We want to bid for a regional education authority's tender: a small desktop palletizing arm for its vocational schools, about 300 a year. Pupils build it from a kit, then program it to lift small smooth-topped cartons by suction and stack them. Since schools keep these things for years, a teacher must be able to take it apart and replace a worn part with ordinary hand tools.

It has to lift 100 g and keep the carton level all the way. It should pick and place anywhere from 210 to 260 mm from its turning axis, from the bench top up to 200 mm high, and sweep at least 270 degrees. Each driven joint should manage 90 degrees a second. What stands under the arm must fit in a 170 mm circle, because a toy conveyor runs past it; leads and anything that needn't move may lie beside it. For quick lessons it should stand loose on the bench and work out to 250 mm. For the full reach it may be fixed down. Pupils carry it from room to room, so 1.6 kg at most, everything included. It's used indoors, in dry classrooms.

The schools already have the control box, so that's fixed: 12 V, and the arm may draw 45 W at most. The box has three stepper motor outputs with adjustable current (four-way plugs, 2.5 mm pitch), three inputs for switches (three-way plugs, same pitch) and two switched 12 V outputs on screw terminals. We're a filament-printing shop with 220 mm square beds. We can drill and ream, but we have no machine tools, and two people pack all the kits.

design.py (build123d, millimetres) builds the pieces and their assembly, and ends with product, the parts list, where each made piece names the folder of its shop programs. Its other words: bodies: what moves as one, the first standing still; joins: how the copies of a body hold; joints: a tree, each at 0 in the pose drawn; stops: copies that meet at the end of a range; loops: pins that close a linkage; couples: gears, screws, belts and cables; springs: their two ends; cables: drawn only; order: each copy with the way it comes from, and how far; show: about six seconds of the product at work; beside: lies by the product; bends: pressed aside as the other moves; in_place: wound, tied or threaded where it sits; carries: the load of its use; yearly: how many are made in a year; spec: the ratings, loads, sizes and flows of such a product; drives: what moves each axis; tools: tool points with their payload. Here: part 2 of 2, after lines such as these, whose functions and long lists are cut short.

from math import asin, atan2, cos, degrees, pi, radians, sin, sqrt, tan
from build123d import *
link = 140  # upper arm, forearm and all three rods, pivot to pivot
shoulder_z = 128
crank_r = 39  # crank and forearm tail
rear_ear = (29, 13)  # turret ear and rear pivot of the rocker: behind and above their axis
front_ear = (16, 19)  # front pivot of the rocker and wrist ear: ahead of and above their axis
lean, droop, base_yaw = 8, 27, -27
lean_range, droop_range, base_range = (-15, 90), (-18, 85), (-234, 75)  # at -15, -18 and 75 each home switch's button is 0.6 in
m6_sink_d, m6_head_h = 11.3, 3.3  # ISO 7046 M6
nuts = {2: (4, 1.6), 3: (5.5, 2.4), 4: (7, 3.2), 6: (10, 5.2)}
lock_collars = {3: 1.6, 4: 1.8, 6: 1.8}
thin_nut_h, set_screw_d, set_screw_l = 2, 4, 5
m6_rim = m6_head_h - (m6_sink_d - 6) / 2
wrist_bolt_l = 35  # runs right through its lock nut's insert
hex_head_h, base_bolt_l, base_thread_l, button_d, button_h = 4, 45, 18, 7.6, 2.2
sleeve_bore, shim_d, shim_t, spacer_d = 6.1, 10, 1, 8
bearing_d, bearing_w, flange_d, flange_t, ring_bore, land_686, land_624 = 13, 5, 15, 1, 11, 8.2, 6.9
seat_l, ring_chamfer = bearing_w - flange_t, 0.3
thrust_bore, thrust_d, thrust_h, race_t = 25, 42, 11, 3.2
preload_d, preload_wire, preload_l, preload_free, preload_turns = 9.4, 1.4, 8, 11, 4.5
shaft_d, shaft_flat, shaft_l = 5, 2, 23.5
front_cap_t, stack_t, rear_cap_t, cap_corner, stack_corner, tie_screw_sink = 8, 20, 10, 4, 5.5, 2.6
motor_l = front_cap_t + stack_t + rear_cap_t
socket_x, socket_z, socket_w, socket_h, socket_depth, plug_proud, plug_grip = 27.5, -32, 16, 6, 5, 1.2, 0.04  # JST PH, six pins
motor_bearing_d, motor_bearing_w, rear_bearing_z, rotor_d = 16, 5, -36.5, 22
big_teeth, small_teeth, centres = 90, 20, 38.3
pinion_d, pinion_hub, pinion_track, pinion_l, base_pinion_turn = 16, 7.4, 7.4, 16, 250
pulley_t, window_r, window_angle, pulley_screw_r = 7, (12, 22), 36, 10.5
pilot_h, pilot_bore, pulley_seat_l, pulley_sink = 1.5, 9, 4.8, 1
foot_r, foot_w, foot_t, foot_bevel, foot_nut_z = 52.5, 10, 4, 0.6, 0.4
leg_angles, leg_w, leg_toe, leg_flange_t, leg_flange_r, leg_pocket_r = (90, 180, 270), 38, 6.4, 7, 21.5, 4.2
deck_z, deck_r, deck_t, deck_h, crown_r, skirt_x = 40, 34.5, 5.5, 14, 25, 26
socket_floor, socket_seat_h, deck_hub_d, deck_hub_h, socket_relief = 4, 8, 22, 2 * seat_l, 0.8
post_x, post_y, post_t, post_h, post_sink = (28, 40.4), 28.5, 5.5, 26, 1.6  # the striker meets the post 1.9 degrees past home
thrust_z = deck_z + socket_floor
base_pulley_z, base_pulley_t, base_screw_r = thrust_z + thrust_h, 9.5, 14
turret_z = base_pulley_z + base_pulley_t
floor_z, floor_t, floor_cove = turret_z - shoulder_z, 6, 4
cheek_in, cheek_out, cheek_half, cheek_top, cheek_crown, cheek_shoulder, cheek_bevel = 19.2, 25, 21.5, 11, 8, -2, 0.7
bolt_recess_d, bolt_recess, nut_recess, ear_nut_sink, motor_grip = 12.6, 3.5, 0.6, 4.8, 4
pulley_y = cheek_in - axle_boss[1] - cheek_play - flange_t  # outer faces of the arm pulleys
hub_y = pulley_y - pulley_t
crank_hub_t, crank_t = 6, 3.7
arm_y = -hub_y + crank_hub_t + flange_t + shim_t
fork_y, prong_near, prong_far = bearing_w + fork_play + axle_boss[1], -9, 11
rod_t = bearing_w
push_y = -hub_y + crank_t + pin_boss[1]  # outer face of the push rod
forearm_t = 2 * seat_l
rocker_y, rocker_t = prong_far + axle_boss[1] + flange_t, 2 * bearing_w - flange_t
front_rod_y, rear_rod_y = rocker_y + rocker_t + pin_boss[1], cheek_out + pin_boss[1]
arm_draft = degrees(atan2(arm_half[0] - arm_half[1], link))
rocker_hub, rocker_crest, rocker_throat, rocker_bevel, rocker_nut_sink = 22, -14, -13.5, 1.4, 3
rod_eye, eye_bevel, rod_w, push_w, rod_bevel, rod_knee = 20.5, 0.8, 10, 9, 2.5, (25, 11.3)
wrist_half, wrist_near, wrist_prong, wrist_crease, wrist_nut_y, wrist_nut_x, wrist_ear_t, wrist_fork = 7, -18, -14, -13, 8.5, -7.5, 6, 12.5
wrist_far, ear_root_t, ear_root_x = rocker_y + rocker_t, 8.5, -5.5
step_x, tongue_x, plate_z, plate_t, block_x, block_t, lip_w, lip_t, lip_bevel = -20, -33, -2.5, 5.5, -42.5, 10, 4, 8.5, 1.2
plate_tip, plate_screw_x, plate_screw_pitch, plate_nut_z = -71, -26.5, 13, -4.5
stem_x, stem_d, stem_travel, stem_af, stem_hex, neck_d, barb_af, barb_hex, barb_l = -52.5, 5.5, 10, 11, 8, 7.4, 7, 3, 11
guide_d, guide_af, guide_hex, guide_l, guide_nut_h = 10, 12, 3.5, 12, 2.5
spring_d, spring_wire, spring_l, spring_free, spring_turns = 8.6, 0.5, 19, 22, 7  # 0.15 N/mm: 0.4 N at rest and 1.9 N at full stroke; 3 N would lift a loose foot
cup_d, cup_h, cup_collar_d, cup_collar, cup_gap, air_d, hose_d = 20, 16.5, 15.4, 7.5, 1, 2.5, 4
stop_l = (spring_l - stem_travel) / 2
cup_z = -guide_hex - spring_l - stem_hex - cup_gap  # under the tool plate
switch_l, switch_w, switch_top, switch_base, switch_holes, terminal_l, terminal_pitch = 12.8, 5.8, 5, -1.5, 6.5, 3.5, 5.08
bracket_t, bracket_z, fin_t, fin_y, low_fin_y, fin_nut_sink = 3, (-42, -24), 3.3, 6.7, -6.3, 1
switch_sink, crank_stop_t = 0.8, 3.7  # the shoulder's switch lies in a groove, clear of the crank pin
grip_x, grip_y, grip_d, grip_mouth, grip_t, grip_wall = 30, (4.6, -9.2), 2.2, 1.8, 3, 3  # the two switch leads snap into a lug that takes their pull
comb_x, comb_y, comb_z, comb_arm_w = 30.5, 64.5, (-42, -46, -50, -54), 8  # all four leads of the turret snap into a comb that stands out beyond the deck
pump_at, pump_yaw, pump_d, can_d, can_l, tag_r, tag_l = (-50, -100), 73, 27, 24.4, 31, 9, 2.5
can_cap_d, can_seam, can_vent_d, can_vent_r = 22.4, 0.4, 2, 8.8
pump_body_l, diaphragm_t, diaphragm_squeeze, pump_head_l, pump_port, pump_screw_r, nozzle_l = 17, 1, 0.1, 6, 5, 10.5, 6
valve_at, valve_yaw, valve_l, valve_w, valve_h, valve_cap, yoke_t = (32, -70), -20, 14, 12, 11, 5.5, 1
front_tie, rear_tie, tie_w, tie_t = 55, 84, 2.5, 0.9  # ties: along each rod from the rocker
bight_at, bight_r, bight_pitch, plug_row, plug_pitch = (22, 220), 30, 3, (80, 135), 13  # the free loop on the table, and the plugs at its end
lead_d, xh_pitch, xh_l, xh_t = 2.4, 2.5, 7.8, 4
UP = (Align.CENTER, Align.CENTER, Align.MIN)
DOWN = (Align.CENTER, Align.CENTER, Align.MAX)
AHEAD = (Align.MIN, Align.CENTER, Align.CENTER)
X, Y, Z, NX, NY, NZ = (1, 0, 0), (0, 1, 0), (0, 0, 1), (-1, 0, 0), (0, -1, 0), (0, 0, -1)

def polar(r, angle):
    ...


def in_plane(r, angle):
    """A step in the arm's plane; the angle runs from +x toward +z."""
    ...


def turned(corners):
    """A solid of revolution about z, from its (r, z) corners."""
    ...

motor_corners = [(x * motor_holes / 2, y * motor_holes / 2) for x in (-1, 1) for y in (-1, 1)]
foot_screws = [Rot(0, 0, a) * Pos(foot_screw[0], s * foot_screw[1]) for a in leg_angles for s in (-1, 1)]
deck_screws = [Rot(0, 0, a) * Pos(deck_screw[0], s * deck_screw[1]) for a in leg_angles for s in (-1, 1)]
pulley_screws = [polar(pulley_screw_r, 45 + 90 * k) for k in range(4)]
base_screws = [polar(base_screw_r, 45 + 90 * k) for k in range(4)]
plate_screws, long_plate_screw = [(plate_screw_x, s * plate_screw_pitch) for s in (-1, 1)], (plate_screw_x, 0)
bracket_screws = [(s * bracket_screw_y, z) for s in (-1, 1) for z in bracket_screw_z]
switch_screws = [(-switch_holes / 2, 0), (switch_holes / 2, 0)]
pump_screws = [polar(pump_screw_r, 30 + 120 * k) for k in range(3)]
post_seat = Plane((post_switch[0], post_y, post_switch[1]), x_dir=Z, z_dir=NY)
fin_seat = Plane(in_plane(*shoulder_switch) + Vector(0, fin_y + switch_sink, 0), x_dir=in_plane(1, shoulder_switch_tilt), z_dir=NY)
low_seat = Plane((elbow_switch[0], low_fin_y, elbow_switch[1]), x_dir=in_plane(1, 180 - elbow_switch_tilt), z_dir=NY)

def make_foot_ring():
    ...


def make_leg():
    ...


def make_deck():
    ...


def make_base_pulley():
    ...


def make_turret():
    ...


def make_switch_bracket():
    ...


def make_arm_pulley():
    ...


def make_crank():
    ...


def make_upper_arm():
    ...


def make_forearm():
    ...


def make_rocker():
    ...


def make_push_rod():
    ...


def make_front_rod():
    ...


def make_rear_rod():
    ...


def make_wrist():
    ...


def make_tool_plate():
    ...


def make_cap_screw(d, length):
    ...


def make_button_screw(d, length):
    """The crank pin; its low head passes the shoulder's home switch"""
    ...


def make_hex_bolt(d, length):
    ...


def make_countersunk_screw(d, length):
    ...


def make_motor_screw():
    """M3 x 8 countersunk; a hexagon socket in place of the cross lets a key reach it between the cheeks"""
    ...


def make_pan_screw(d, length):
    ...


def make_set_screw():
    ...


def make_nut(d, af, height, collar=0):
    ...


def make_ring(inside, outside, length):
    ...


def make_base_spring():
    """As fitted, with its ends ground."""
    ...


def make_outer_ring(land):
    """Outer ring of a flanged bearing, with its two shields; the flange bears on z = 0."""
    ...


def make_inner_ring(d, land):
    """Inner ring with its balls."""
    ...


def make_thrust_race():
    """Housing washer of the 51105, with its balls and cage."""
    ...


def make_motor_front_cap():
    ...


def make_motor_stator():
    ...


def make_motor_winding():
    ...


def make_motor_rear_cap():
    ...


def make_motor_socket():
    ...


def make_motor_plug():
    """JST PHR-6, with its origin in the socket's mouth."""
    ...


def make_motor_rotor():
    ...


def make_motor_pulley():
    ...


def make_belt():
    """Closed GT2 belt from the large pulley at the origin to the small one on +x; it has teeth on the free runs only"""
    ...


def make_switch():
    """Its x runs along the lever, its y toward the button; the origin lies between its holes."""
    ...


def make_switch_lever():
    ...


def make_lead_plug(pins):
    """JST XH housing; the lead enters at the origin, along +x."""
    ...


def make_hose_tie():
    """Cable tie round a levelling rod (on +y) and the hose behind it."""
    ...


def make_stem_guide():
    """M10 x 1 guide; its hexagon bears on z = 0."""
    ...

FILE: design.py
def make_stem():
    """Hollow stem with its cup fitting and hose barb, in the guide's coordinates; the 4 mm barb is drawn with the hose's end stretched over it"""
    seat, barb, top, foot = -guide_hex - spring_l, guide_l + barb_hex, guide_l + barb_l, cup_z - 6.5
    r, neck = stem_d / 2, neck_d / 2
    with BuildPart() as stem:
        add(turned([(0, foot), (neck + 0.8, foot), (neck + 0.8, foot + 2), (neck, foot + 2), (neck, seat), (r + 0.6, seat), (r + 0.6, seat + stop_l), (r, seat + stop_l),
                    (r, barb), (2.2, barb), (2.2, barb + 1.5), (3, barb + 1.5), (2.4, barb + 4.5), (3, barb + 4.5), (2.4, top), (0, top)]))
        for z, af, height in ((seat - stem_hex, stem_af, stem_hex), (guide_l, barb_af, barb_hex)):
            with Locations((0, 0, z)):
                add(make_nut(air_d, af, height))
        Hole(air_d / 2)
    return stem.part


def make_stem_spring():
    """As fitted."""
    height = spring_l - spring_wire
    with BuildPart() as spring:
        with BuildLine():
            coil = Helix(height / spring_turns, height, (spring_d - spring_wire) / 2, center=(0, 0, spring_wire / 2))
        with BuildSketch(Plane(coil @ 0, z_dir=coil % 0)):
            Circle(spring_wire / 2)
        sweep(is_frenet=True)
    return spring.part


def make_cup():
    """Bellows cup, hanging from z = 0."""
    neck, collar, rim, waist = neck_d / 2, cup_collar_d / 2, cup_d / 2, 6.6
    return turned([(neck, 0), (collar, 0), (collar, -cup_collar), (waist, -8), (rim, -11.7), (rim, -12.3), (waist, -14), (rim, 0.4 - cup_h), (rim, -cup_h),
                   (rim - 0.7, -cup_h), (waist - 1.4, -14), (rim - 1.2, -12), (waist - 1.3, -8.4), (neck + 0.8, -8), (neck + 0.8, -4.5), (neck, -4.5)])


def make_pump_motor():
    """370 motor can along z, with its end cap, rear bearing boss, vents and two solder tags."""
    with BuildPart() as can:
        Cylinder(can_d / 2, can_l, align=UP)
        fillet(can.edges().group_by(Axis.Z)[0], 0.8)
        add(make_ring(can_cap_d - 2 * can_seam, can_cap_d, can_seam), mode=Mode.SUBTRACT)
        with PolarLocations(can_vent_r, 2, 120):
            Cylinder(can_vent_d / 2, 1, align=UP, mode=Mode.SUBTRACT)
        Cylinder(6.5, 0.5, align=DOWN)
        Cylinder(3, 2, align=DOWN)
        with Locations((-tag_r, 0), (tag_r, 0)):
            Box(0.6, 2, tag_l, align=DOWN)
    return can.part


def pump_slice(length):
    with BuildPart() as part:
        Cylinder(pump_d / 2, length, align=UP)
        with Locations(*[(x, y, length) for x, y in pump_screws]):
            Hole(1, min(length, 8))
    return part.part


def make_pump_body():
    """Crank housing with the suction port on +x."""
    with BuildPart() as body:
        add(pump_slice(pump_body_l))
        chamfer(body.edges().group_by(Axis.Z)[0], 1)
        with Locations(Plane((pump_d / 2 - 2, 0, pump_port), z_dir=X)):
            add(make_ring(air_d, hose_d + 0.8, nozzle_l + 2))
    return body.part


def make_pump_head():
    """Valve head with its outlet."""
    with BuildPart() as head:
        add(pump_slice(pump_head_l))
        chamfer(head.faces().sort_by(Axis.Z)[-1].outer_wire().edges(), 0.5)
        Cylinder(hose_d / 2, pump_head_l + nozzle_l, align=UP)
        Hole(air_d / 2)
    return head.part


def make_valve_frame():
    """Open steel yoke along x, with the port to the pump at its back."""
    with BuildPart() as frame:
        Box(valve_l, valve_w, valve_h - 1, align=AHEAD)
        with Locations((yoke_t, 0, 0)):
            Box(valve_l, valve_w - 2 * yoke_t, valve_h, align=AHEAD, mode=Mode.SUBTRACT)
        with Locations(Plane((0, 0, 0), z_dir=NX)):
            add(make_ring(1.8, 3.2, nozzle_l))
    return frame.part


def make_valve_coil():
    with BuildPart() as coil:
        with BuildSketch(Plane.YZ.offset(yoke_t)):
            RectangleRounded(valve_w - 2 * yoke_t - 0.4, valve_h, 3.5)
        extrude(amount=valve_l - yoke_t)
    return coil.part


def make_valve_body():
    """Moulded seat with the port to the cup and the vent at its side."""
    with BuildPart() as body:
        with BuildSketch(Plane.YZ.offset(valve_l)):
            RectangleRounded(valve_w, valve_h, 1.5)
        extrude(amount=valve_cap)
        with Locations(Plane.YZ.offset(valve_l + valve_cap)):
            add(make_ring(air_d, hose_d + 0.6, nozzle_l))
        with Locations(Plane((valve_l + valve_cap / 2, 0, -valve_h / 2), z_dir=NZ)):
            Hole(1, 3)
    return body.part


# ---------------------------------------------------------------- where everything stands


def near(point, y, angle=0):
    """A place in the arm's plane whose z looks to -y and whose x points at that angle."""
    return Location(Plane((point.X, y, point.Z), x_dir=in_plane(1, angle), z_dir=NY))


def far(point, y, angle=0):
    """The same with z looking to +y."""
    return Location(Plane((point.X, y, point.Z), x_dir=in_plane(1, angle), z_dir=Y))


def on_rod(place, along, hand):
    """A place at the back of a levelling rod's long run: z along the run, y out of the rod's face."""
    slope = atan2(rod_knee[1], link - rod_knee[0])
    spot = (along, hand * (link - along) * tan(slope), 0)
    return place * Location(Plane(spot, x_dir=(-hand * sin(slope), -cos(slope), 0), z_dir=(-cos(slope), hand * sin(slope), 0)))


def at(place, *point):
    return list((place * Pos(*point)).position)


def way(place, *direction):
    return list((place * Pos(*direction)).position - place.position)


arm_angle, fore_angle = 90 + lean, 180 + droop
shoulder = Vector(0, 0, shoulder_z)
elbow = shoulder + in_plane(link, arm_angle)
wrist = elbow + in_plane(link, fore_angle)
crank_pin, tail_pin = (p + in_plane(crank_r, droop) for p in (shoulder, elbow))
turret_pin, rocker_rear = (p + Vector(rear_ear[0], 0, rear_ear[1]) for p in (shoulder, elbow))
rocker_front, wrist_pin = (p + Vector(-front_ear[0], 0, front_ear[1]) for p in (elbow, wrist))

FLIP = Rot(180, 0, 0)
foot = Rot(0, 0, base_yaw)
deck = foot * Pos(0, 0, deck_z)
turret = Pos(shoulder)
tool = Pos(wrist) * Pos(0, 0, plate_z)
guide = tool * Pos(stem_x, 0, 0)
front_rod, rear_rod = far(rocker_front, front_rod_y, fore_angle), far(rocker_rear, rear_rod_y, arm_angle + 180)

# Drives, each list in the order base, shoulder, elbow
motor_axis, arm_track = shoulder - Vector(0, 0, centres), pulley_y - pulley_t / 2
motors = [deck * Pos(centres, 0, 0), near(motor_axis, cheek_out, 180), far(motor_axis, -cheek_out, 180)]
rotors = [motors[0] * Rot(0, 0, base_pinion_turn), *motors[1:]]
pinions = [rotors[0] * Pos(0, 0, base_pulley_z - deck_z - pinion_hub), *(m * Pos(0, 0, cheek_out - arm_track + pinion_hub + pinion_track / 2) * FLIP for m in motors[1:])]
set_screws = [p * Rot(0, 0, a) * Pos(r + set_screw_l, 0, pinion_hub / 2) * Rot(0, 90, 0) for p in pinions for a, r in ((0, shaft_flat), (90, shaft_d / 2))]
belts = [foot * Pos(0, 0, base_pulley_z + pinion_track / 2), near(shoulder, arm_track, -90), near(shoulder, -arm_track, -90)]
pulleys = [near(shoulder, pulley_y, arm_angle), far(shoulder, -pulley_y, droop)]
switch_seats = [deck * Location(post_seat), turret * Location(fin_seat), turret * Location(low_seat)]
switches = [seat * Pos(0, 0, switch_w / 2) * Rot(turn, 0, 0) for seat, turn in zip(switch_seats, (180, 0, 180))]
switch_heads = [switch_seats[0] * Pos(0, 0, post_sink - post_t) * FLIP, *(seat * Pos(0, 0, switch_w) for seat in switch_seats[1:])]
switch_nuts = [switch_seats[0] * Pos(0, 0, switch_w), *(seat * Pos(0, 0, sink + fin_nut_sink - fin_t) * FLIP for seat, sink in zip(switch_seats[1:], (switch_sink, 0)))]

# F686 bearings in pairs: base, upper arm, crank, elbow, rocker, wrist; bosses, shims and spacers bear on their inner rings
big_bearings = [deck * FLIP, deck * Pos(0, 0, deck_hub_h),
                far(shoulder, pulley_y), near(shoulder, arm_y + flange_t), near(shoulder, -pulley_y), far(shoulder, crank_hub_t - hub_y),
                near(elbow, -forearm_t / 2), far(elbow, forearm_t / 2), near(elbow, rocker_y), far(elbow, rocker_y + rocker_t - flange_t),
                near(wrist, -forearm_t / 2), far(wrist, forearm_t / 2)]
shims = [deck * FLIP * Pos(0, 0, flange_t), near(shoulder, arm_y)]
base_spring = shims[0] * Pos(0, 0, shim_t)
long_spacer = pulley_y + flange_t - arm_y - 2 * bearing_w
short_spacer = pulley_t + crank_hub_t + 2 * flange_t - 2 * bearing_w
elbow_head_y = rocker_y + rocker_t - ring_chamfer + m6_head_h
axle_nuts = [base_spring * Pos(0, 0, preload_l), far(shoulder, cheek_out - bolt_recess, 30), near(elbow, prong_near, 30), far(wrist, wrist_nut_y)]

# F624 bearings in pairs: push rod, rear rod, front rod
rod_bearings = [far(crank_pin, push_y + seat_l), near(tail_pin, push_y + flange_t), *(far(p, rear_rod_y + seat_l) for p in (turret_pin, rocker_rear)),
                *(far(p, front_rod_y + seat_l) for p in (rocker_front, wrist_pin))]
rod_nuts = [near(crank_pin, -hub_y), far(tail_pin, forearm_t / 2), near(turret_pin, cheek_in + ear_nut_sink, 30), near(rocker_rear, rocker_y + rocker_nut_sink),
            near(rocker_front, rocker_y + rocker_nut_sink), near(wrist_pin, wrist_far - wrist_ear_t)]

# On the table, and along the hose and leads
pump = Pos(*pump_at, pump_d / 2) * Location(Plane((0, 0, 0), x_dir=(*polar(1, pump_yaw - 90), 0), z_dir=(*polar(1, pump_yaw), 0)))
pump_head = pump * Pos(0, 0, can_l + pump_body_l + diaphragm_t)
valve = Pos(*valve_at, valve_w / 2) * Rot(0, 0, valve_yaw) * Rot(90, 0, 0)
ties = [on_rod(front_rod, front_tie, 1), on_rod(rear_rod, rear_tie, -1)]
row = [Pos(plug_row[0], plug_row[1] - k * plug_pitch, xh_t / 2) for k in range(5)]
switch_plugs, driver_plugs = [Pos(-195, 318, xh_t / 2) * Rot(0, 0, 120), *row[:2]], [row[4], *row[2:4]]

if __name__ == "__main__":
    leg, arm_pulley, belt, motor_pulley = make_leg(), make_arm_pulley(), make_belt(), make_motor_pulley()
    front_cap, stator, winding, rear_cap = make_motor_front_cap(), make_motor_stator(), make_motor_winding(), make_motor_rear_cap()
    motor_socket, motor_plug, rotor = make_motor_socket(), make_motor_plug(), make_motor_rotor()
    motor_bearing, tie_screw = make_ring(shaft_d + 0.04, motor_bearing_d, motor_bearing_w), make_pan_screw(3, 30)
    outer_686, inner_686, outer_624, inner_624 = make_outer_ring(land_686), make_inner_ring(6, land_686), make_outer_ring(land_624), make_inner_ring(4, land_624)
    switch, lever, hose_tie, plug_3, plug_4 = make_switch(), make_switch_lever(), make_hose_tie(), make_lead_plug(3), make_lead_plug(4)
    shim = make_ring(sleeve_bore, shim_d, shim_t)
    nut_2, nut_3, thin_nut = make_nut(2, *nuts[2]), make_nut(3, *nuts[3]), make_nut(4, nuts[4][0], thin_nut_h)
    lock_3, lock_4, lock_6 = (make_nut(d, *nuts[d], collar) for d, collar in lock_collars.items())
    set_screw, motor_screw = make_set_screw(), make_motor_screw()
    cap_3x16 = make_cap_screw(3, 16)
    cap_4x10, cap_4x14, cap_4x18 = (make_cap_screw(4, length) for length in (10, 14, 18))
    sunk_3x10, sunk_3x12, pan_2x12 = make_countersunk_screw(3, 10), make_countersunk_screw(3, 12), make_pan_screw(2, 12)

    assembly = Compound(children=[
        foot * make_foot_ring(),  # Foot ring-1
        *[foot * Rot(0, 0, a) * leg for a in leg_angles],  # Leg
        deck * make_deck(),  # Deck-1
        Pos(0, 0, base_pulley_z) * make_base_pulley(),  # Base pulley-1
        turret * make_turret(),  # Turret-1
        turret * make_switch_bracket(),  # Switch bracket-1
        *[place * arm_pulley for place in pulleys],  # Arm pulley
        far(shoulder, -hub_y, droop) * make_crank(),  # Crank-1
        near(shoulder, 0, arm_angle - arm_draft) * make_upper_arm(),  # Upper arm-1
        near(elbow, forearm_t / 2, fore_angle) * make_forearm(),  # Forearm-1
        far(elbow, rocker_y, 180) * make_rocker(),  # Rocker-1
        near(crank_pin, push_y + rod_t, arm_angle) * make_push_rod(),  # Push rod-1
        rear_rod * make_rear_rod(),  # Rear rod-1
        front_rod * make_front_rod(),  # Front rod-1
        Pos(wrist) * make_wrist(),  # Wrist-1
        tool * make_tool_plate(),  # Tool plate-1
        *[m * front_cap for m in motors],  # Motor front cap
        *[m * stator for m in motors],  # Motor stator
        *[m * winding for m in motors],  # Motor winding
        *[m * rear_cap for m in motors],  # Motor rear cap
        *[m * motor_socket for m in motors],  # Motor socket
        *[m * Pos(0, 0, z) * motor_bearing for m in motors for z in (-motor_bearing_w, rear_bearing_z)],  # Motor bearing
        *[m * Pos(x, y, tie_screw_sink - motor_l) * FLIP * tie_screw for m in motors for x, y in motor_corners],  # Motor tie screw
        *[place * rotor for place in rotors],  # Motor rotor
        *[m * Pos(socket_x, 0, socket_z) * motor_plug for m in motors],  # Motor plug
        *[place * motor_pulley for place in pinions],  # Motor pulley
        *[place * set_screw for place in set_screws],  # Set screw
        *[place * belt for place in belts],  # Belt
        *[m * Pos(x, y, motor_grip) * motor_screw for m in motors for x, y in motor_corners],  # Motor screw
        Pos(0, 0, thrust_z) * make_thrust_race(),  # Thrust race-1
        Pos(0, 0, base_pulley_z - race_t) * make_ring(thrust_bore, thrust_d, race_t),  # Thrust washer-1
        *[place * outer_686 for place in big_bearings],  # Joint bearing outer
        *[place * inner_686 for place in big_bearings],  # Joint bearing inner
        *[place * outer_624 for place in rod_bearings],  # Rod bearing outer
        *[place * inner_624 for place in rod_bearings],  # Rod bearing inner
        *[place * shim for place in shims],  # Shim
        far(shoulder, arm_y + bearing_w) * make_ring(sleeve_bore, spacer_d, long_spacer),  # Long spacer-1
        far(shoulder, seat_l - pulley_y) * make_ring(sleeve_bore, spacer_d, short_spacer),  # Short spacer-1
        Pos(0, 0, turret_z + floor_t - hex_head_h) * make_hex_bolt(6, base_bolt_l),  # Base bolt-1
        base_spring * make_base_spring(),  # Base spring-1
        near(shoulder, bolt_recess - cheek_out) * make_cap_screw(6, 55),  # Shoulder bolt-1
        far(elbow, elbow_head_y) * make_countersunk_screw(6, 45),  # Elbow bolt-1
        near(wrist, wrist_prong - m6_rim) * make_countersunk_screw(6, wrist_bolt_l),  # Wrist bolt-1
        *[place * lock_6 for place in axle_nuts],  # Axle nut
        far(crank_pin, push_y + rod_t) * make_button_screw(4, 16),  # Crank pin screw-1
        near(tail_pin, push_y) * make_cap_screw(4, 16),  # Push rod screw-1
        far(turret_pin, rear_rod_y + rod_t) * make_cap_screw(4, 12),  # Turret ear screw-1
        far(rocker_rear, rear_rod_y + rod_t) * make_cap_screw(4, 22),  # Rocker rear screw-1
        *[far(pivot, front_rod_y + rod_t) * cap_4x18 for pivot in (rocker_front, wrist_pin)],  # Front rod screw
        *[place * lock_4 for place in rod_nuts],  # Rod nut
        *[foot * Pos(0, 0, foot_t + leg_toe) * place * cap_4x10 for place in foot_screws],  # Foot screw
        *[foot * Pos(0, 0, foot_nut_z) * place * Rot(0, 0, 30) * thin_nut for place in foot_screws],  # Foot nut
        *[deck * Pos(0, 0, socket_floor) * place * cap_3x16 for place in deck_screws],  # Deck screw
        *[deck * Pos(0, 0, -leg_flange_t) * place * FLIP * Rot(0, 0, 30) * lock_3 for place in deck_screws],  # Deck nut
        *[Pos(x, y, turret_z + floor_t) * sunk_3x12 for x, y in base_screws],  # Pulley screw
        *[place * Pos(x, y, pulley_sink) * FLIP * sunk_3x12 for place in pulleys for x, y in pulley_screws],  # Pulley screw
        *[turret * Pos(cheek_half + bracket_t, y, z) * Rot(0, 90, 0) * sunk_3x10 for y, z in bracket_screws],  # Bracket screw
        *[place * switch for place in switches],  # Home switch
        *[place * lever for place in switches],  # Switch lever
        *[place * Pos(x, y) * pan_2x12 for place in switch_heads for x, y in switch_screws],  # Switch screw
        *[place * Pos(x, y) * nut_2 for place in switch_nuts for x, y in switch_screws],  # Switch nut
        *[tool * Pos(x, y, block_t) * cap_4x14 for x, y in plate_screws],  # Plate screw
        tool * Pos(*long_plate_screw, block_t) * make_cap_screw(3, 20),  # Long plate screw-1
        *[Pos(wrist) * Pos(x, y, plate_nut_z) * FLIP * thin_nut for x, y in plate_screws],  # Plate nut
        Pos(wrist) * Pos(*long_plate_screw, plate_nut_z) * FLIP * nut_3,  # Small plate nut-1
        guide * make_stem_guide(),  # Stem guide-1
        guide * Pos(0, 0, plate_t - guide_nut_h) * make_nut(guide_d, guide_af, guide_nut_h),  # Guide nut-1
        guide * make_stem(),  # Stem-1
        guide * Pos(0, 0, -guide_hex - spring_l) * make_stem_spring(),  # Stem spring-1
        guide * Pos(0, 0, cup_z) * make_cup(),  # Suction cup-1
        *[place * hose_tie for place in ties],  # Hose tie
        *[place * plug_3 for place in switch_plugs],  # Switch plug
        *[place * plug_4 for place in driver_plugs],  # Driver plug
        pump * make_pump_motor(),  # Pump motor-1
        pump * Pos(0, 0, can_l) * make_pump_body(),  # Pump body-1
        pump * Pos(0, 0, can_l + pump_body_l - diaphragm_squeeze) * pump_slice(diaphragm_t + 2 * diaphragm_squeeze),  # Pump diaphragm-1
        pump_head * make_pump_head(),  # Pump head-1
        *[pump_head * Pos(x, y, pump_head_l) * pan_2x12 for x, y in pump_screws],  # Pump screw
        valve * make_valve_frame(),  # Valve frame-1
        valve * make_valve_coil(),  # Valve coil-1
        valve * make_valve_body(),  # Valve body-1
    ])


# ---------------------------------------------------------------- the product


def copies(name, *numbers):
    return [f"{name}-{n}" for n in numbers]


def printed(folder, finish, material="PLA"):
    return {"folder": folder, "material": material, "finish": finish}


def bought(name, finish, material, grams, **more):
    return {"bought": name, "finish": finish, "material": material, "grams": grams, **more}


def thread(male, d, pitch, start, end):
    return {"male": male, "d": d, "pitch": pitch, "from": list(start), "to": list(end)}


def forming(length, grams):
    """A countersunk M3 screw that forms its own thread in a printed pilot hole."""
    return bought(f"M3x{length} countersunk thread-forming screw", "blackened steel", "steel", grams, threads=[thread(True, 3, -0.5, (0, 0, -1.3), (0, 0, -length))])


GREY, ORANGE, STEEL, WHITE, BLACK = "#5d6e88 plastic", "#ff9818 plastic", "stainless steel", "white plastic", "black plastic"
STEPPER = "NEMA 17 stepper motor 17HS4401, 38 long, 12 V supply, 1.5 A, 0.4 N m"
F686, F624, THRUST = "flanged ball bearing F686ZZ 6x13x5", "flanged ball bearing F624ZZ 4x13x5", "thrust ball bearing 51105 25x42x11"
SWITCH, STEM = "subminiature microswitch with lever, 30 V 1 A", f"sprung suction cup holder M10x1, 10 mm stroke, light spring of {spring_free} free length"
PUMP, VALVE = "370 diaphragm vacuum pump 12 V 3 W", "miniature 3-way solenoid valve 12 V 1.5 W"


def motor_case(n):
    return [f"Motor {part}-{n}" for part in ("front cap", "stator", "winding", "rear cap", "socket")] + copies("Motor bearing", 2 * n - 1, 2 * n) + four("Motor tie screw", n)


def four(name, n):
    return copies(name, *range(4 * n - 3, 4 * n + 1))


def two(name, n):
    return copies(name, 2 * n - 1, 2 * n)


def six(name):
    return copies(name, *range(1, 7))


def rotor_body(n):
    return [f"Motor rotor-{n}", f"Motor pulley-{n}", *two("Set screw", n)]


def switch_set(n):
    return [f"Home switch-{n}", f"Switch lever-{n}", *two("Switch screw", n), *two("Switch nut", n)]


def pivot_set(n, screw):
    return [f"Rod bearing inner-{n}", f"Rod nut-{n}", screw]


def hinge(name, on, moves, point, axis=(0, -1, 0), **more):
    return {"name": name, "type": "hinge", "on": on, "moves": moves, "at": list(point), "axis": list(axis), **more}


def put(names, direction, travel, **more):
    return {"put": [names] if isinstance(names, str) else names, "from": list(direction), "travel": travel, **more}


def first(*names):
    return {"put": list(names)}


def press_in(kind, n):
    place = (big_bearings if kind == "Joint" else rod_bearings)[n - 1]
    return put([f"{kind} bearing outer-{n}", f"{kind} bearing inner-{n}"], way(place, 0, 0, 1), 12)


def motor_group(n):
    screws = [put(f"Set screw-{k}", way(set_screws[k - 1], 0, 0, 1), 10) for k in (2 * n - 1, 2 * n)]
    return {"group": f"motor {n}", "steps": [first(*motor_case(n), f"Motor rotor-{n}"), put(f"Motor pulley-{n}", way(motors[n - 1], 0, 0, 1), 25), *screws]}


def fit_switch(n, outward):
    side = way(switch_heads[n - 1], 0, 0, 1)
    back = [-v for v in side]
    return [put([f"Home switch-{n}", f"Switch lever-{n}"], outward, 30), put(two("Switch screw", n), side, 14), put(two("Switch nut", n), back, 4)]


def cable(d, finish, *points):
    """A run through (body, point) or (body, point, direction); where no direction is given it follows its neighbours."""
    spots = [Vector(*p[1]) for p in points]
    through = []
    for k, point in enumerate(points):
        before, after = spots[k] - spots[max(k - 1, 0)], spots[min(k + 1, len(spots) - 1)] - spots[k]
        heading = Vector(*point[2]) if len(point) > 2 else sum((v.normalized() for v in (before, after) if v.length), Vector())
        through.append([point[0], [round(v, 2) for v in spots[k]], [round(v, 3) for v in heading.normalized()]])
    return {"d": d, "finish": finish, "through": through}


def free_loop(k):
    """Through the comb, down to the table, round the bight, and back to the k-th plug of the row."""
    in_comb = turret * Pos(comb_x, comb_y, comb_z[k])
    (x, y), r, aside = bight_at, bight_r - k * bight_pitch, k * bight_pitch
    bight = [("foot", (x + polar(r, a)[0], y + polar(r, a)[1], lead_d / 2), (*polar(1, a - 90), 0)) for a in (180, 90, 0)]
    return [("turret", in_comb.position, Y), ("turret", at(in_comb, -2, 19 - 3 * k, k - 16), (-0.3, 0, -1)), ("turret", (12 + aside, 94 - aside, 28)),
            ("foot", (x - r + 6, y - 80, lead_d / 2), (-0.25, 1, 0)), *bight,
            *to_plug(row[k], (x + r, row[k].position.Y + 22, lead_d / 2))]


def to_plug(place, *over):
    return [*(("foot", p) for p in over), ("foot", at(place, -12, 0, 0), way(place, 1, 0, 0)), ("foot", at(place, 0, 0, 0), way(place, 1, 0, 0))]


def from_motor(n, body):
    return body, at(motors[n - 1], socket_x + plug_proud, 0, socket_z), way(motors[n - 1], 1, 0, 0)


def from_switch(n, body, toward=NY):
    return body, at(switches[n - 1], 0, switch_base - terminal_l, 0), way(switches[n - 1], *toward)


def on_foot(*points):
    return [("foot", at(foot, *p)) for p in points]


def on_turret(*points):
    return [("turret", at(turret, *p)) for p in points]


def under_pinions(side):
    """A turret motor's lead goes round the front of its cheek, and back over the floor."""
    return on_turret((-41, side * 43, -41), (-38, side * 22, -47), (-24, side * 5, -52), (0, side * 2, -54), (18, side * 3, -54))

def in_grip(k):
    return "turret", at(turret, grip_x, grip_y[k], bracket_z[0] + grip_t / 2), NZ


hose_in_tie = (0, -hose_d / 2 - 0.5, 0)
pump_parts = ["Pump motor-1", "Pump body-1", "Pump diaphragm-1", "Pump head-1", *copies("Pump screw", 1, 2, 3)]
valve_parts = ["Valve frame-1", "Valve coil-1", "Valve body-1"]

product = {
    "name": "Printed palletizing arm with suction cup",
    "yearly": 300,
    "pieces": {
        "Foot ring": printed("foot_ring", GREY, "PETG"),
        "Leg": printed("leg", GREY),
        "Deck": printed("deck", ORANGE, "PETG"),  # what a warm motor touches is PETG
        "Base pulley": printed("base_pulley", GREY),
        "Turret": printed("turret", GREY, "PETG"),
        "Switch bracket": printed("switch_bracket", GREY, "PETG"),
        "Arm pulley": printed("arm_pulley", ORANGE),
        "Crank": printed("crank", GREY),
        "Upper arm": printed("upper_arm", GREY),
        "Forearm": printed("forearm", GREY),
        "Rocker": printed("rocker", GREY),
        "Push rod": printed("push_rod", ORANGE),
        "Rear rod": printed("rear_rod", ORANGE),
        "Front rod": printed("front_rod", ORANGE),
        "Wrist": printed("wrist", ORANGE),
        "Tool plate": printed("tool_plate", ORANGE),
        "Motor front cap": bought(STEPPER, "aluminium", "aluminium", 27, threads=[thread(False, 3, 0.5, (x, y, 0), (x, y, -front_cap_t)) for x, y in motor_corners]),
        "Motor stator": bought(STEPPER, "#15182a paint", "steel", 120),
        "Motor winding": bought(STEPPER, "copper", "copper", 30),
        "Motor rear cap": bought(STEPPER, "aluminium", "aluminium", 31),
        "Motor socket": bought(STEPPER, WHITE, "PA6", 1),
        "Motor bearing": bought(STEPPER, "blackened steel", "steel", 4.5),
        "Motor tie screw": bought(STEPPER, STEEL, "steel", 1.5),
        "Motor rotor": bought(STEPPER, STEEL, "steel", 56),
        "Motor plug": bought("JST PHR-6 plug 2 A", WHITE, "PA6", 0.4),
        "Motor pulley": bought("GT2 pulley 20 teeth, 5 mm bore", "aluminium", "aluminium", 6,
                               threads=[thread(False, 4, 0.7, (*polar(pinion_d / 2, a), pinion_hub / 2), (*polar(shaft_flat, a), pinion_hub / 2)) for a in (0, 90)]),
        "Set screw": {"bought": "ISO4026 M4x5", "finish": "blackened steel"},
        "Belt": bought("GT2 closed timing belt 200 x 6", "black rubber", "rubber", 1.6),
        "Motor screw": {"bought": "ISO10642 M3x8", "finish": "blackened steel"},
        "Thrust race": bought(THRUST, STEEL, "steel", 35),
        "Thrust washer": bought(THRUST, STEEL, "steel", 22),
        "Joint bearing outer": bought(F686, STEEL, "steel", 2.2),
        "Joint bearing inner": bought(F686, STEEL, "steel", 0.8),
        "Rod bearing outer": bought(F624, STEEL, "steel", 2.7),
        "Rod bearing inner": bought(F624, STEEL, "steel", 0.8),
        "Shim": bought("shim washer 6x10x1", STEEL, "steel", 0.4),
        "Long spacer": bought(f"aluminium spacer 6x8x{long_spacer:g}", "aluminium", "aluminium", 0.6),
        "Short spacer": bought(f"aluminium spacer 6x8x{short_spacer:g}", "aluminium", "aluminium", 0.3),
        "Base bolt": bought(f"ISO 4014 M6x{base_bolt_l} hexagon bolt", STEEL, "steel", 12, threads=[thread(True, 6, 1, (0, 0, base_thread_l - base_bolt_l), (0, 0, -base_bolt_l))]),
        "Base spring": bought(f"compression spring {preload_wire} x {preload_d}, {preload_free} free length, ends ground, 30 N/mm", STEEL, "spring steel", 1.2),
        "Shoulder bolt": {"bought": "ISO4762 M6x55", "finish": STEEL},
        "Elbow bolt": bought("ISO 7046 M6x45 countersunk cross-head screw", STEEL, "steel", 9, threads=[thread(True, 6, 1, (0, 0, -m6_head_h), (0, 0, -45))]),
        "Wrist bolt": bought(f"ISO 7046 M6x{wrist_bolt_l} countersunk cross-head screw", STEEL, "steel", 7, threads=[thread(True, 6, 1, (0, 0, -m6_head_h), (0, 0, -wrist_bolt_l))]),
        "Axle nut": {"bought": "ISO7040 M6", "finish": STEEL},  # on shoulder, elbow and wrist it is run up only until the side play goes; its insert keeps the setting
        "Crank pin screw": {"bought": "ISO7380 M4x16", "finish": STEEL},
        "Push rod screw": {"bought": "ISO4762 M4x16", "finish": STEEL},
        "Turret ear screw": {"bought": "ISO4762 M4x12", "finish": STEEL},
        "Rocker rear screw": {"bought": "ISO4762 M4x22", "finish": STEEL},
        "Front rod screw": {"bought": "ISO4762 M4x18", "finish": STEEL},
        "Rod nut": {"bought": "ISO10511 M4", "finish": STEEL},
        "Foot screw": {"bought": "ISO4762 M4x10", "finish": STEEL},
        "Foot nut": {"bought": "ISO4035 M4", "finish": STEEL},
        "Deck screw": {"bought": "ISO4762 M3x16", "finish": STEEL},
        "Deck nut": {"bought": "ISO10511 M3", "finish": STEEL},
        "Pulley screw": forming(12, 0.6),
        "Bracket screw": forming(10, 0.5),
        "Plate screw": {"bought": "ISO4762 M4x14", "finish": STEEL},
        "Long plate screw": {"bought": "ISO4762 M3x20", "finish": STEEL},
        "Plate nut": {"bought": "ISO4035 M4", "finish": STEEL},
        "Small plate nut": {"bought": "ISO4032 M3", "finish": STEEL},
        "Home switch": bought(SWITCH, BLACK, "PBT-GF30", 0.6),
        "Switch lever": bought(SWITCH, STEEL, "stainless spring steel 301", 0.15, flexible=True),
        "Switch screw": {"bought": "ISO7045 M2x12", "finish": STEEL},
        "Switch nut": {"bought": "ISO4032 M2", "finish": STEEL},
        "Stem guide": bought(STEM, "nickel", "brass", 8, threads=[thread(True, guide_d, 1, (0, 0, 0), (0, 0, guide_l))]),
        "Stem": bought(STEM, "nickel", "brass", 15),
        "Stem spring": bought(STEM, STEEL, "stainless spring steel 301", 0.3),
        "Guide nut": bought("thin nut M10x1, 12 across flats", "nickel", "brass", 1, threads=[thread(False, guide_d, 1, (0, 0, 0), (0, 0, guide_nut_h))]),
        "Suction cup": bought("bellows suction cup 20 mm", "clear", "silicone", 2),
        "Hose tie": bought("cable tie 2.5 x 100, trimmed", WHITE, "PA6", 0.15),
        "Switch plug": bought("JST XHP-3 plug 3 A", WHITE, "PA6", 0.3),
        "Driver plug": bought("JST XHP-4 plug 3 A", WHITE, "PA6", 0.4),
        "Pump motor": bought(PUMP, "zinc steel", "steel", 44),
        "Pump body": bought(PUMP, WHITE, "ABS", 11),
        "Pump diaphragm": bought(PUMP, "black rubber", "rubber", 1),
        "Pump head": bought(PUMP, WHITE, "ABS", 4),
        "Pump screw": bought(PUMP, STEEL, "steel", 0.35),
        "Valve frame": bought(VALVE, "zinc steel", "steel", 3),
        "Valve coil": bought(VALVE, "#1238b8 plastic", "copper", 7),
        "Valve body": bought(VALVE, WHITE, "acetal", 2),
    },
    "bodies": {
        "foot": ["Foot ring-1", "Deck-1"],
        "turret": ["Turret-1", "Base pulley-1", "Switch bracket-1", "Thrust washer-1", "Base bolt-1", "Base spring-1", "Axle nut-1", "Shoulder bolt-1", "Axle nut-2",
                   "Long spacer-1", "Short spacer-1", *two("Shim", 1), *six("Joint bearing inner"), *four("Pulley screw", 1), *four("Bracket screw", 1),
                   *motor_case(2), *motor_case(3), *four("Motor screw", 2), *four("Motor screw", 3), *copies("Motor plug", 2, 3), *copies("Belt", 2, 3),
                   *switch_set(2), *switch_set(3), *pivot_set(3, "Turret ear screw-1")],
        "upper arm": ["Upper arm-1", "Arm pulley-1", *four("Pulley screw", 2), *two("Joint bearing outer", 2), "Elbow bolt-1", "Axle nut-3",
                      *copies("Joint bearing inner", 7, 8, 9, 10)],
        "crank": ["Crank-1", "Arm pulley-2", *four("Pulley screw", 3), *two("Joint bearing outer", 3), *pivot_set(1, "Crank pin screw-1")],
        "push rod": ["Push rod-1", *two("Rod bearing outer", 1)],
        "forearm": ["Forearm-1", *copies("Joint bearing outer", 7, 8, 11, 12), *pivot_set(2, "Push rod screw-1")],
        "rear rod": ["Rear rod-1", *two("Rod bearing outer", 2), "Hose tie-2"],
        "rocker": ["Rocker-1", *two("Joint bearing outer", 5), *pivot_set(4, "Rocker rear screw-1"), *pivot_set(5, "Front rod screw-1")],
        "front rod": ["Front rod-1", *two("Rod bearing outer", 3), "Hose tie-1"],
        "wrist": ["Wrist-1", "Tool plate-1", "Wrist bolt-1", "Axle nut-4", *two("Joint bearing inner", 6), *pivot_set(6, "Front rod screw-2"),
                  *two("Plate screw", 1), "Long plate screw-1", *two("Plate nut", 1), "Small plate nut-1", "Stem guide-1", "Guide nut-1", "Stem spring-1"],
        "stem": ["Stem-1", "Suction cup-1"],
        "base rotor": rotor_body(1),
        "shoulder rotor": rotor_body(2),
        "elbow rotor": rotor_body(3),
    },
    "joins": [
        *([f"Joint bearing outer-{n + 1}", seat, "press"] for n, seat in enumerate(
            ("Deck-1", "Deck-1", "Arm pulley-1", "Upper arm-1", "Arm pulley-2", "Crank-1", "Forearm-1", "Forearm-1", "Rocker-1", "Rocker-1", "Forearm-1", "Forearm-1"))),
        *([f"Rod bearing outer-{n + 1}", ("Push rod-1", "Rear rod-1", "Front rod-1")[n // 2], "press"] for n in range(6)),
        *([f"Motor plug-{n}", f"Motor socket-{n}", "press"] for n in (1, 2, 3)),
        ["Thrust race-1", "Deck-1", "rests"],  # under the turret's weight and the base spring's pull
        ["Suction cup-1", "Stem-1", "snap"],
        ["Hose tie-1", "Front rod-1", "tie"],
        ["Hose tie-2", "Rear rod-1", "tie"],
    ],
    "joints": [
        hinge("base", "foot", "turret", (0, 0, base_pulley_z), Z, range=list(base_range)),
        # Shoulder and elbow reach their ends only while the crank stays 38 to 143 degrees from the upper arm; the controller keeps that limit.
        hinge("shoulder", "turret", "upper arm", shoulder, range=[a - lean for a in lean_range], after={"elbow": 37 - droop}),
        hinge("elbow", "turret", "crank", shoulder, range=[a - droop for a in droop_range], after={"shoulder": 34 - lean}),
        hinge("forearm pivot", "upper arm", "forearm", elbow),
        hinge("crank pin", "crank", "push rod", crank_pin + Vector(0, push_y, 0)),
        hinge("rocker pivot", "upper arm", "rocker", elbow + Vector(0, rocker_y, 0)),
        hinge("turret ear", "turret", "rear rod", turret_pin + Vector(0, rear_rod_y, 0)),
        hinge("wrist pivot", "forearm", "wrist", wrist),
        hinge("rocker front", "rocker", "front rod", rocker_front + Vector(0, front_rod_y, 0)),
        {"name": "stem", "type": "slide", "on": "wrist", "moves": "stem", "at": at(guide, 0, 0, 0), "axis": list(Z), "range": [0, stem_travel]},
        hinge("base rotor", "foot", "base rotor", at(motors[0], 0, 0, 0), Z),
        hinge("shoulder rotor", "turret", "shoulder rotor", at(motors[1], 0, 0, 0)),
        hinge("elbow rotor", "turret", "elbow rotor", at(motors[2], 0, 0, 0)),
    ],
    "loops": [
        {"between": ["push rod", "forearm"], "at": list(tail_pin + Vector(0, push_y, 0)), "axis": list(Y)},
        {"between": ["rear rod", "rocker"], "at": list(rocker_rear + Vector(0, rear_rod_y, 0)), "axis": list(Y)},
        {"between": ["front rod", "wrist"], "at": list(wrist_pin + Vector(0, front_rod_y, 0)), "axis": list(Y)},
    ],
    "stops": [{"joint": "stem", "at": end, "between": ["Stem-1", "Stem guide-1"]} for end in (0, stem_travel)],
    "couples": [{"follows": f"{axis} rotor", "drive": axis, "between": [f"Motor pulley-{n + 1}", wheel], "belt": f"Belt-{n + 1}"}
                for n, (axis, wheel) in enumerate((("base", "Base pulley-1"), ("shoulder", "Arm pulley-1"), ("elbow", "Arm pulley-2")))],
    # At 1.1 A the motor holds 0.29 N m and runs with about 0.22 N m, times 4.5
    "drives": [{"joint": axis, "by": [f"Motor stator-{n + 1}", f"Motor rotor-{n + 1}"], "rated": 1.0, "peak": 1.3, "speed": 90, "brake": False}
               for n, axis in enumerate(("base", "shoulder", "elbow"))],
    # With the foot ring screwed down, over the whole reach; standing loose, out to 280 mm
    "tools": [{"on": "Suction cup-1", "at": at(guide, 0, 0, cup_z - cup_h), "payload_kg": 0.1}],
    "bends": [["Switch lever-1", "Turret-1"], ["Switch lever-2", "Upper arm-1"], ["Switch lever-3", "Crank-1"]],
    "springs": [{"copy": "Stem spring-1", "from": ["wrist", at(guide, 0, 0, -guide_hex)], "to": ["stem", at(guide, 0, 0, -guide_hex - spring_l)]}],
    # The controller, with its 12 V 5 A supply, fuse and stop switch, is a box of its own; opening that switch cuts both rails.
    # 12 V motor rail, 3.3 A at most: three chopper drivers, set to 1.1 A rms a phase, reach the base, shoulder and elbow motors
    #   by four-core leads of 0.25 mm2, from Driver plug 1 to 3 (XH, 3 A) to Motor plug 1 to 3 (PH, 2 A).
    #   A motor then loses 3.6 W and stays under 60 C on its PETG seat; at standstill the drivers drop to 0.8 A (1.9 W, 0.95 N m at the joint).
    # 12 V air rail, 0.4 A: two transistor outputs with flyback diodes take the pump's red and black leads and the valve's two black leads.
    # 5 V signal rail, 3 mA: three pulled-up inputs read Home switch 1 to 3 by three-core leads and Switch plug 1 to 3.
    # There are no brakes, encoders or fans: without power the arm sinks and the vacuum leaks away. The pump and valve leads end bare, for screw terminals.
    # Unpowered, the valve joins cup and pump, so the pump alone grips; powered, it shuts the pump's port and vents the cup. The hoses are silicone, 4 x 2.5, pushed over their nozzles.
    # The turret's four leads stay above the belt and the switch post as far as the comb, which takes their pull. They are cut to length:
    #   from the comb each runs free for about 410 mm, in a loop on the table, to its plug; wrapping the foot at -234 takes 344 mm.
    "cables": [
        cable(hose_d, "#e8ecf6 rubber",  # silicone hose from the stem to the valve
              ("stem", at(guide, 0, 0, guide_l + barb_l), Z),
              ("wrist", wrist + Vector(stem_x + 16, 2, 52)),
              ("front rod", at(ties[0], -21, -8, -38)),
              ("front rod", at(ties[0], *hose_in_tie)),
              ("rocker", elbow + Vector(-24, 9, 12)),
              ("rocker", elbow + Vector(-2, 7.5, 13)),
              ("rocker", elbow + Vector(18, 8, 2)),
              ("rear rod", at(ties[1], -3, -12, 40)),
              ("rear rod", at(ties[1], *hose_in_tie)),
              ("rear rod", at(ties[1], 5, -6, -34)),
              *on_turret((41, 22, 2), (43, 36, -35)),
              ("turret", (54, 58, 38)), ("foot", (98, 59, 2.2), (0.9, -0.4, 0)), ("foot", (165, 26, 2.2)), ("foot", (182, -30, 2.2)), ("foot", (152, -76, 2.2)), ("foot", (98, -84, 3.5)),
              ("foot", at(valve, valve_l + valve_cap + nozzle_l, 0, 0), way(valve, -1, 0, 0))),
        cable(hose_d, "#e8ecf6 rubber",  # silicone hose from the valve to the pump
              ("foot", at(valve, -nozzle_l, 0, 0), way(valve, -1, 0, 0)), ("foot", at(pump, pump_d / 2 + nozzle_l, 0, can_l + pump_port), way(pump, -1, 0, 0))),
        cable(lead_d, "black rubber", from_switch(1, "foot"), *on_foot((19, 33, 55.5), (27, 41, 52), (48, 36, 45), (62, 16, 36), (62, -19, 31), (40, -34, 38),
              (19, -41, 47), (-3, -39, 56), (-26, -32, 57), (-43, -10, 52), (-46, 18, 42)),
              *to_plug(switch_plugs[0], (-30, 50, 20), (-38, 70, 5), (-52, 115, 4), (-84, 170, 28), (-114, 205, 42), (-146, 240, 35), (-174, 280, 13))),
        cable(lead_d, "black rubber", from_motor(1, "foot"), *on_foot((77, 8, 6), (72, 32, 1.5)), *to_plug(driver_plugs[0], (64, 38, 1.2), (50, 68, 1.2))),
        cable(lead_d, "black rubber", from_switch(2, "turret", (-0.8, -0.6, 0)), *on_turret((39.5, 5.5, 5), (41, 5.5, -10), (32, 4.6, -29)), in_grip(0),
              *on_turret((31, 17, -50), (31, 40, -44)), *free_loop(0)),
        cable(lead_d, "black rubber", from_switch(3, "turret"), in_grip(1), *on_turret((32, 0, -51), (34, 20, -51), (32, 42, -48)), *free_loop(1)),
        cable(lead_d, "black rubber", from_motor(2, "turret"), *under_pinions(1), *on_turret((29, 15, -54), (30, 36, -53)), *free_loop(2)),
        cable(lead_d, "black rubber", from_motor(3, "turret"), *under_pinions(-1), *on_turret((34, 10, -55), (32, 36, -56)), *free_loop(3)),
        *(cable(1.3, finish, ("foot", at(pump, x, 0, -tag_l), way(pump, 0, 0, -1)), *(("foot", (u, v + dy, w)) for u, v, w in ((-42, -115, 17), (-30, -116, 21), (-14, -119, 15), (1, -126, 8), (6, -120, 11), (2, -98, 20))))
          for finish, x, dy in (("red rubber", tag_r, -0.7), ("black rubber", -tag_r, 0.7))),
        cable(0.9, "black rubber", ("foot", at(valve, 0, -3, 3), way(valve, -1, 0, 0)), ("foot", (17, -69, 17)), ("foot", (21, -68, 42)), ("foot", (39, -68, 47)), ("foot", (57, -68, 44))),
        cable(0.9, "black rubber", ("foot", at(valve, 0, -1, 4), way(valve, -1, 0, 0)), ("foot", (22, -71, 14)), ("foot", (31, -70, 28)), ("foot", (51, -69, 36)), ("foot", (76, -67, 21))),
    ],
    "order": [
        first("Deck-1"),
        press_in("Joint", 1), press_in("Joint", 2),
        *fit_switch(1, way(switch_seats[0], 0, 0, 1)),
        put(copies("Leg", 1, 2, 3), NZ, 30), put(six("Deck screw"), Z, 30), put(six("Deck nut"), NZ, 6),
        motor_group(1), put("@motor 1", NZ, 50), put(four("Motor screw", 1), Z, 25),
        put("Foot ring-1", NZ, 20), put(six("Foot nut"), NZ, 8), put(six("Foot screw"), Z, 20),
        put(["Thrust race-1", "Thrust washer-1"], Z, 30),
        {"group": "turret", "steps": [first("Base pulley-1"), put("Turret-1", Z, 20), put(four("Pulley screw", 1), Z, 20), put("Rod nut-3", NY, 8)]},
        {"put": ["Belt-1"], "in_place": "wound"},  # a closed belt, hooked over the motor pulley and laid out for the base pulley to enter
        put("@turret", Z, 30), put("Base bolt-1", Z, 50), put("Shim-1", NZ, 20), put("Base spring-1", NZ, 20), put("Axle nut-1", NZ, 15),
        motor_group(2), put("@motor 2", Y, 35), put(four("Motor screw", 2), NY, 12),
        motor_group(3), put("@motor 3", NY, 35), put(four("Motor screw", 3), Y, 12),
        {"group": "switches", "steps": [first("Switch bracket-1"), *fit_switch(3, NY), *fit_switch(2, NY)]},
        put("@switches", X, 30), put(four("Bracket screw", 1), X, 15),
        {"group": "upper arm", "steps": [first("Upper arm-1"), press_in("Joint", 4), put("Long spacer-1", Y, 20), put("Arm pulley-1", Y, 15), press_in("Joint", 3),
                                         put(four("Pulley screw", 2), Y, 15)]},
        {"group": "push rod", "steps": [first("Push rod-1"), press_in("Rod", 1), press_in("Rod", 2)]},
        {"group": "crank", "steps": [first("Crank-1"), press_in("Joint", 6), put("Short spacer-1", NY, 15), put("Arm pulley-2", NY, 15), press_in("Joint", 5),
                                     put(four("Pulley screw", 3), NY, 15), put("@push rod", Y, 15), put("Crank pin screw-1", Y, 20), put("Rod nut-1", NY, 10)]},
        # Arm, shim and crank are stacked on a 6 x 37 fitting pin, which the shoulder bolt pushes out, and the closed belts go over their pulleys from the side.
        {"group": "shoulder", "steps": [first("@upper arm"), put("Shim-2", NY, 10), put("@crank", NY, 15), put("Belt-2", Y, 15), put("Belt-3", NY, 15)]},
        # With the motors slid up, the pulleys sink into the motor pulleys' tracks, 36.3 between centres, and the belts pass over the hubs.
        put("@shoulder", in_plane(1, 110), 70), put("Shoulder bolt-1", NY, 65), put("Axle nut-2", Y, 20),
        # Each motor is now drawn down its slots, and all four of its screws are tightened.
        {"group": "forearm", "steps": [first("Forearm-1"), *(press_in("Joint", n) for n in (7, 8, 11, 12))]},
        put("@forearm", Z, 40), put("Push rod screw-1", NY, 20), put("Rod nut-2", Y, 10),
        {"group": "rear rod", "steps": [first("Rear rod-1"), press_in("Rod", 3), press_in("Rod", 4)]},
        {"group": "front rod", "steps": [first("Front rod-1"), press_in("Rod", 5), press_in("Rod", 6)]},
        {"group": "rocker", "steps": [first("Rocker-1"), press_in("Joint", 9), press_in("Joint", 10), put(copies("Rod nut", 4, 5), NY, 10),
                                      put("@rear rod", Y, 15), put("@front rod", Y, 15), put(["Rocker rear screw-1", "Front rod screw-1"], Y, 25)]},
        put("@rocker", Y, 20), put("Elbow bolt-1", Y, 55), put("Axle nut-3", NY, 20), put("Turret ear screw-1", Y, 25),
        put("Wrist-1", NX, 30), put("Wrist bolt-1", NY, wrist_bolt_l + 5), put("Axle nut-4", Y, 20),
        put("Front rod screw-2", Y, 25), put("Rod nut-6", NY, 10),
        put("Tool plate-1", NX, 25), put([*two("Plate nut", 1), "Small plate nut-1"], NZ, 8), put([*two("Plate screw", 1), "Long plate screw-1"], Z, 25),
        put("Guide nut-1", Z, 15), put(["Stem guide-1", "Stem-1", "Stem spring-1"], NZ, 30), put("Suction cup-1", NZ, 12),
        *(put(f"Motor plug-{n + 1}", way(m, 1, 0, 0), 12) for n, m in enumerate(motors)),
        put(pump_parts, NY, 30), put(valve_parts, Z, 30),
        put([*copies("Switch plug", 1, 2, 3), *copies("Driver plug", 1, 2, 3)], NX, 10),
        {"put": two("Hose tie", 1), "in_place": "tied"},
    ],
    "show": [
        {"move": {"base": 60}, "seconds": 0.9},
        {"move": {"shoulder": 62, "elbow": 21}, "seconds": 1.1},
        {"move": {"elbow": 24, "stem": 5}, "seconds": 0.3},
        {"move": {"stem": 0, "shoulder": 0, "elbow": -30}, "seconds": 1.1},
        {"move": {"base": -45}, "seconds": 1.3},
        {"move": {"shoulder": 48, "elbow": 47}, "seconds": 1.1},
        {"move": {"base": 0, "shoulder": 0, "elbow": 0}, "seconds": 1.1},
    ],
    "beside": [*pump_parts, *valve_parts],
    "carries": [{"on": ["Suction cup-1"], "newtons": 1}],
    "spec": {
        "grams": 1350,
        "volts": 12,
        "watts": 45,
        # The passage through cup and stem; hoses, valve and pump are bought whole
        "flows": [{"of": "air", "bar": 0.4, "in": at(guide, 0, 0, cup_z - cup_h + 1), "out": at(guide, 0, 0, guide_l + barb_l - 1), "bore": 2}],
    },
}
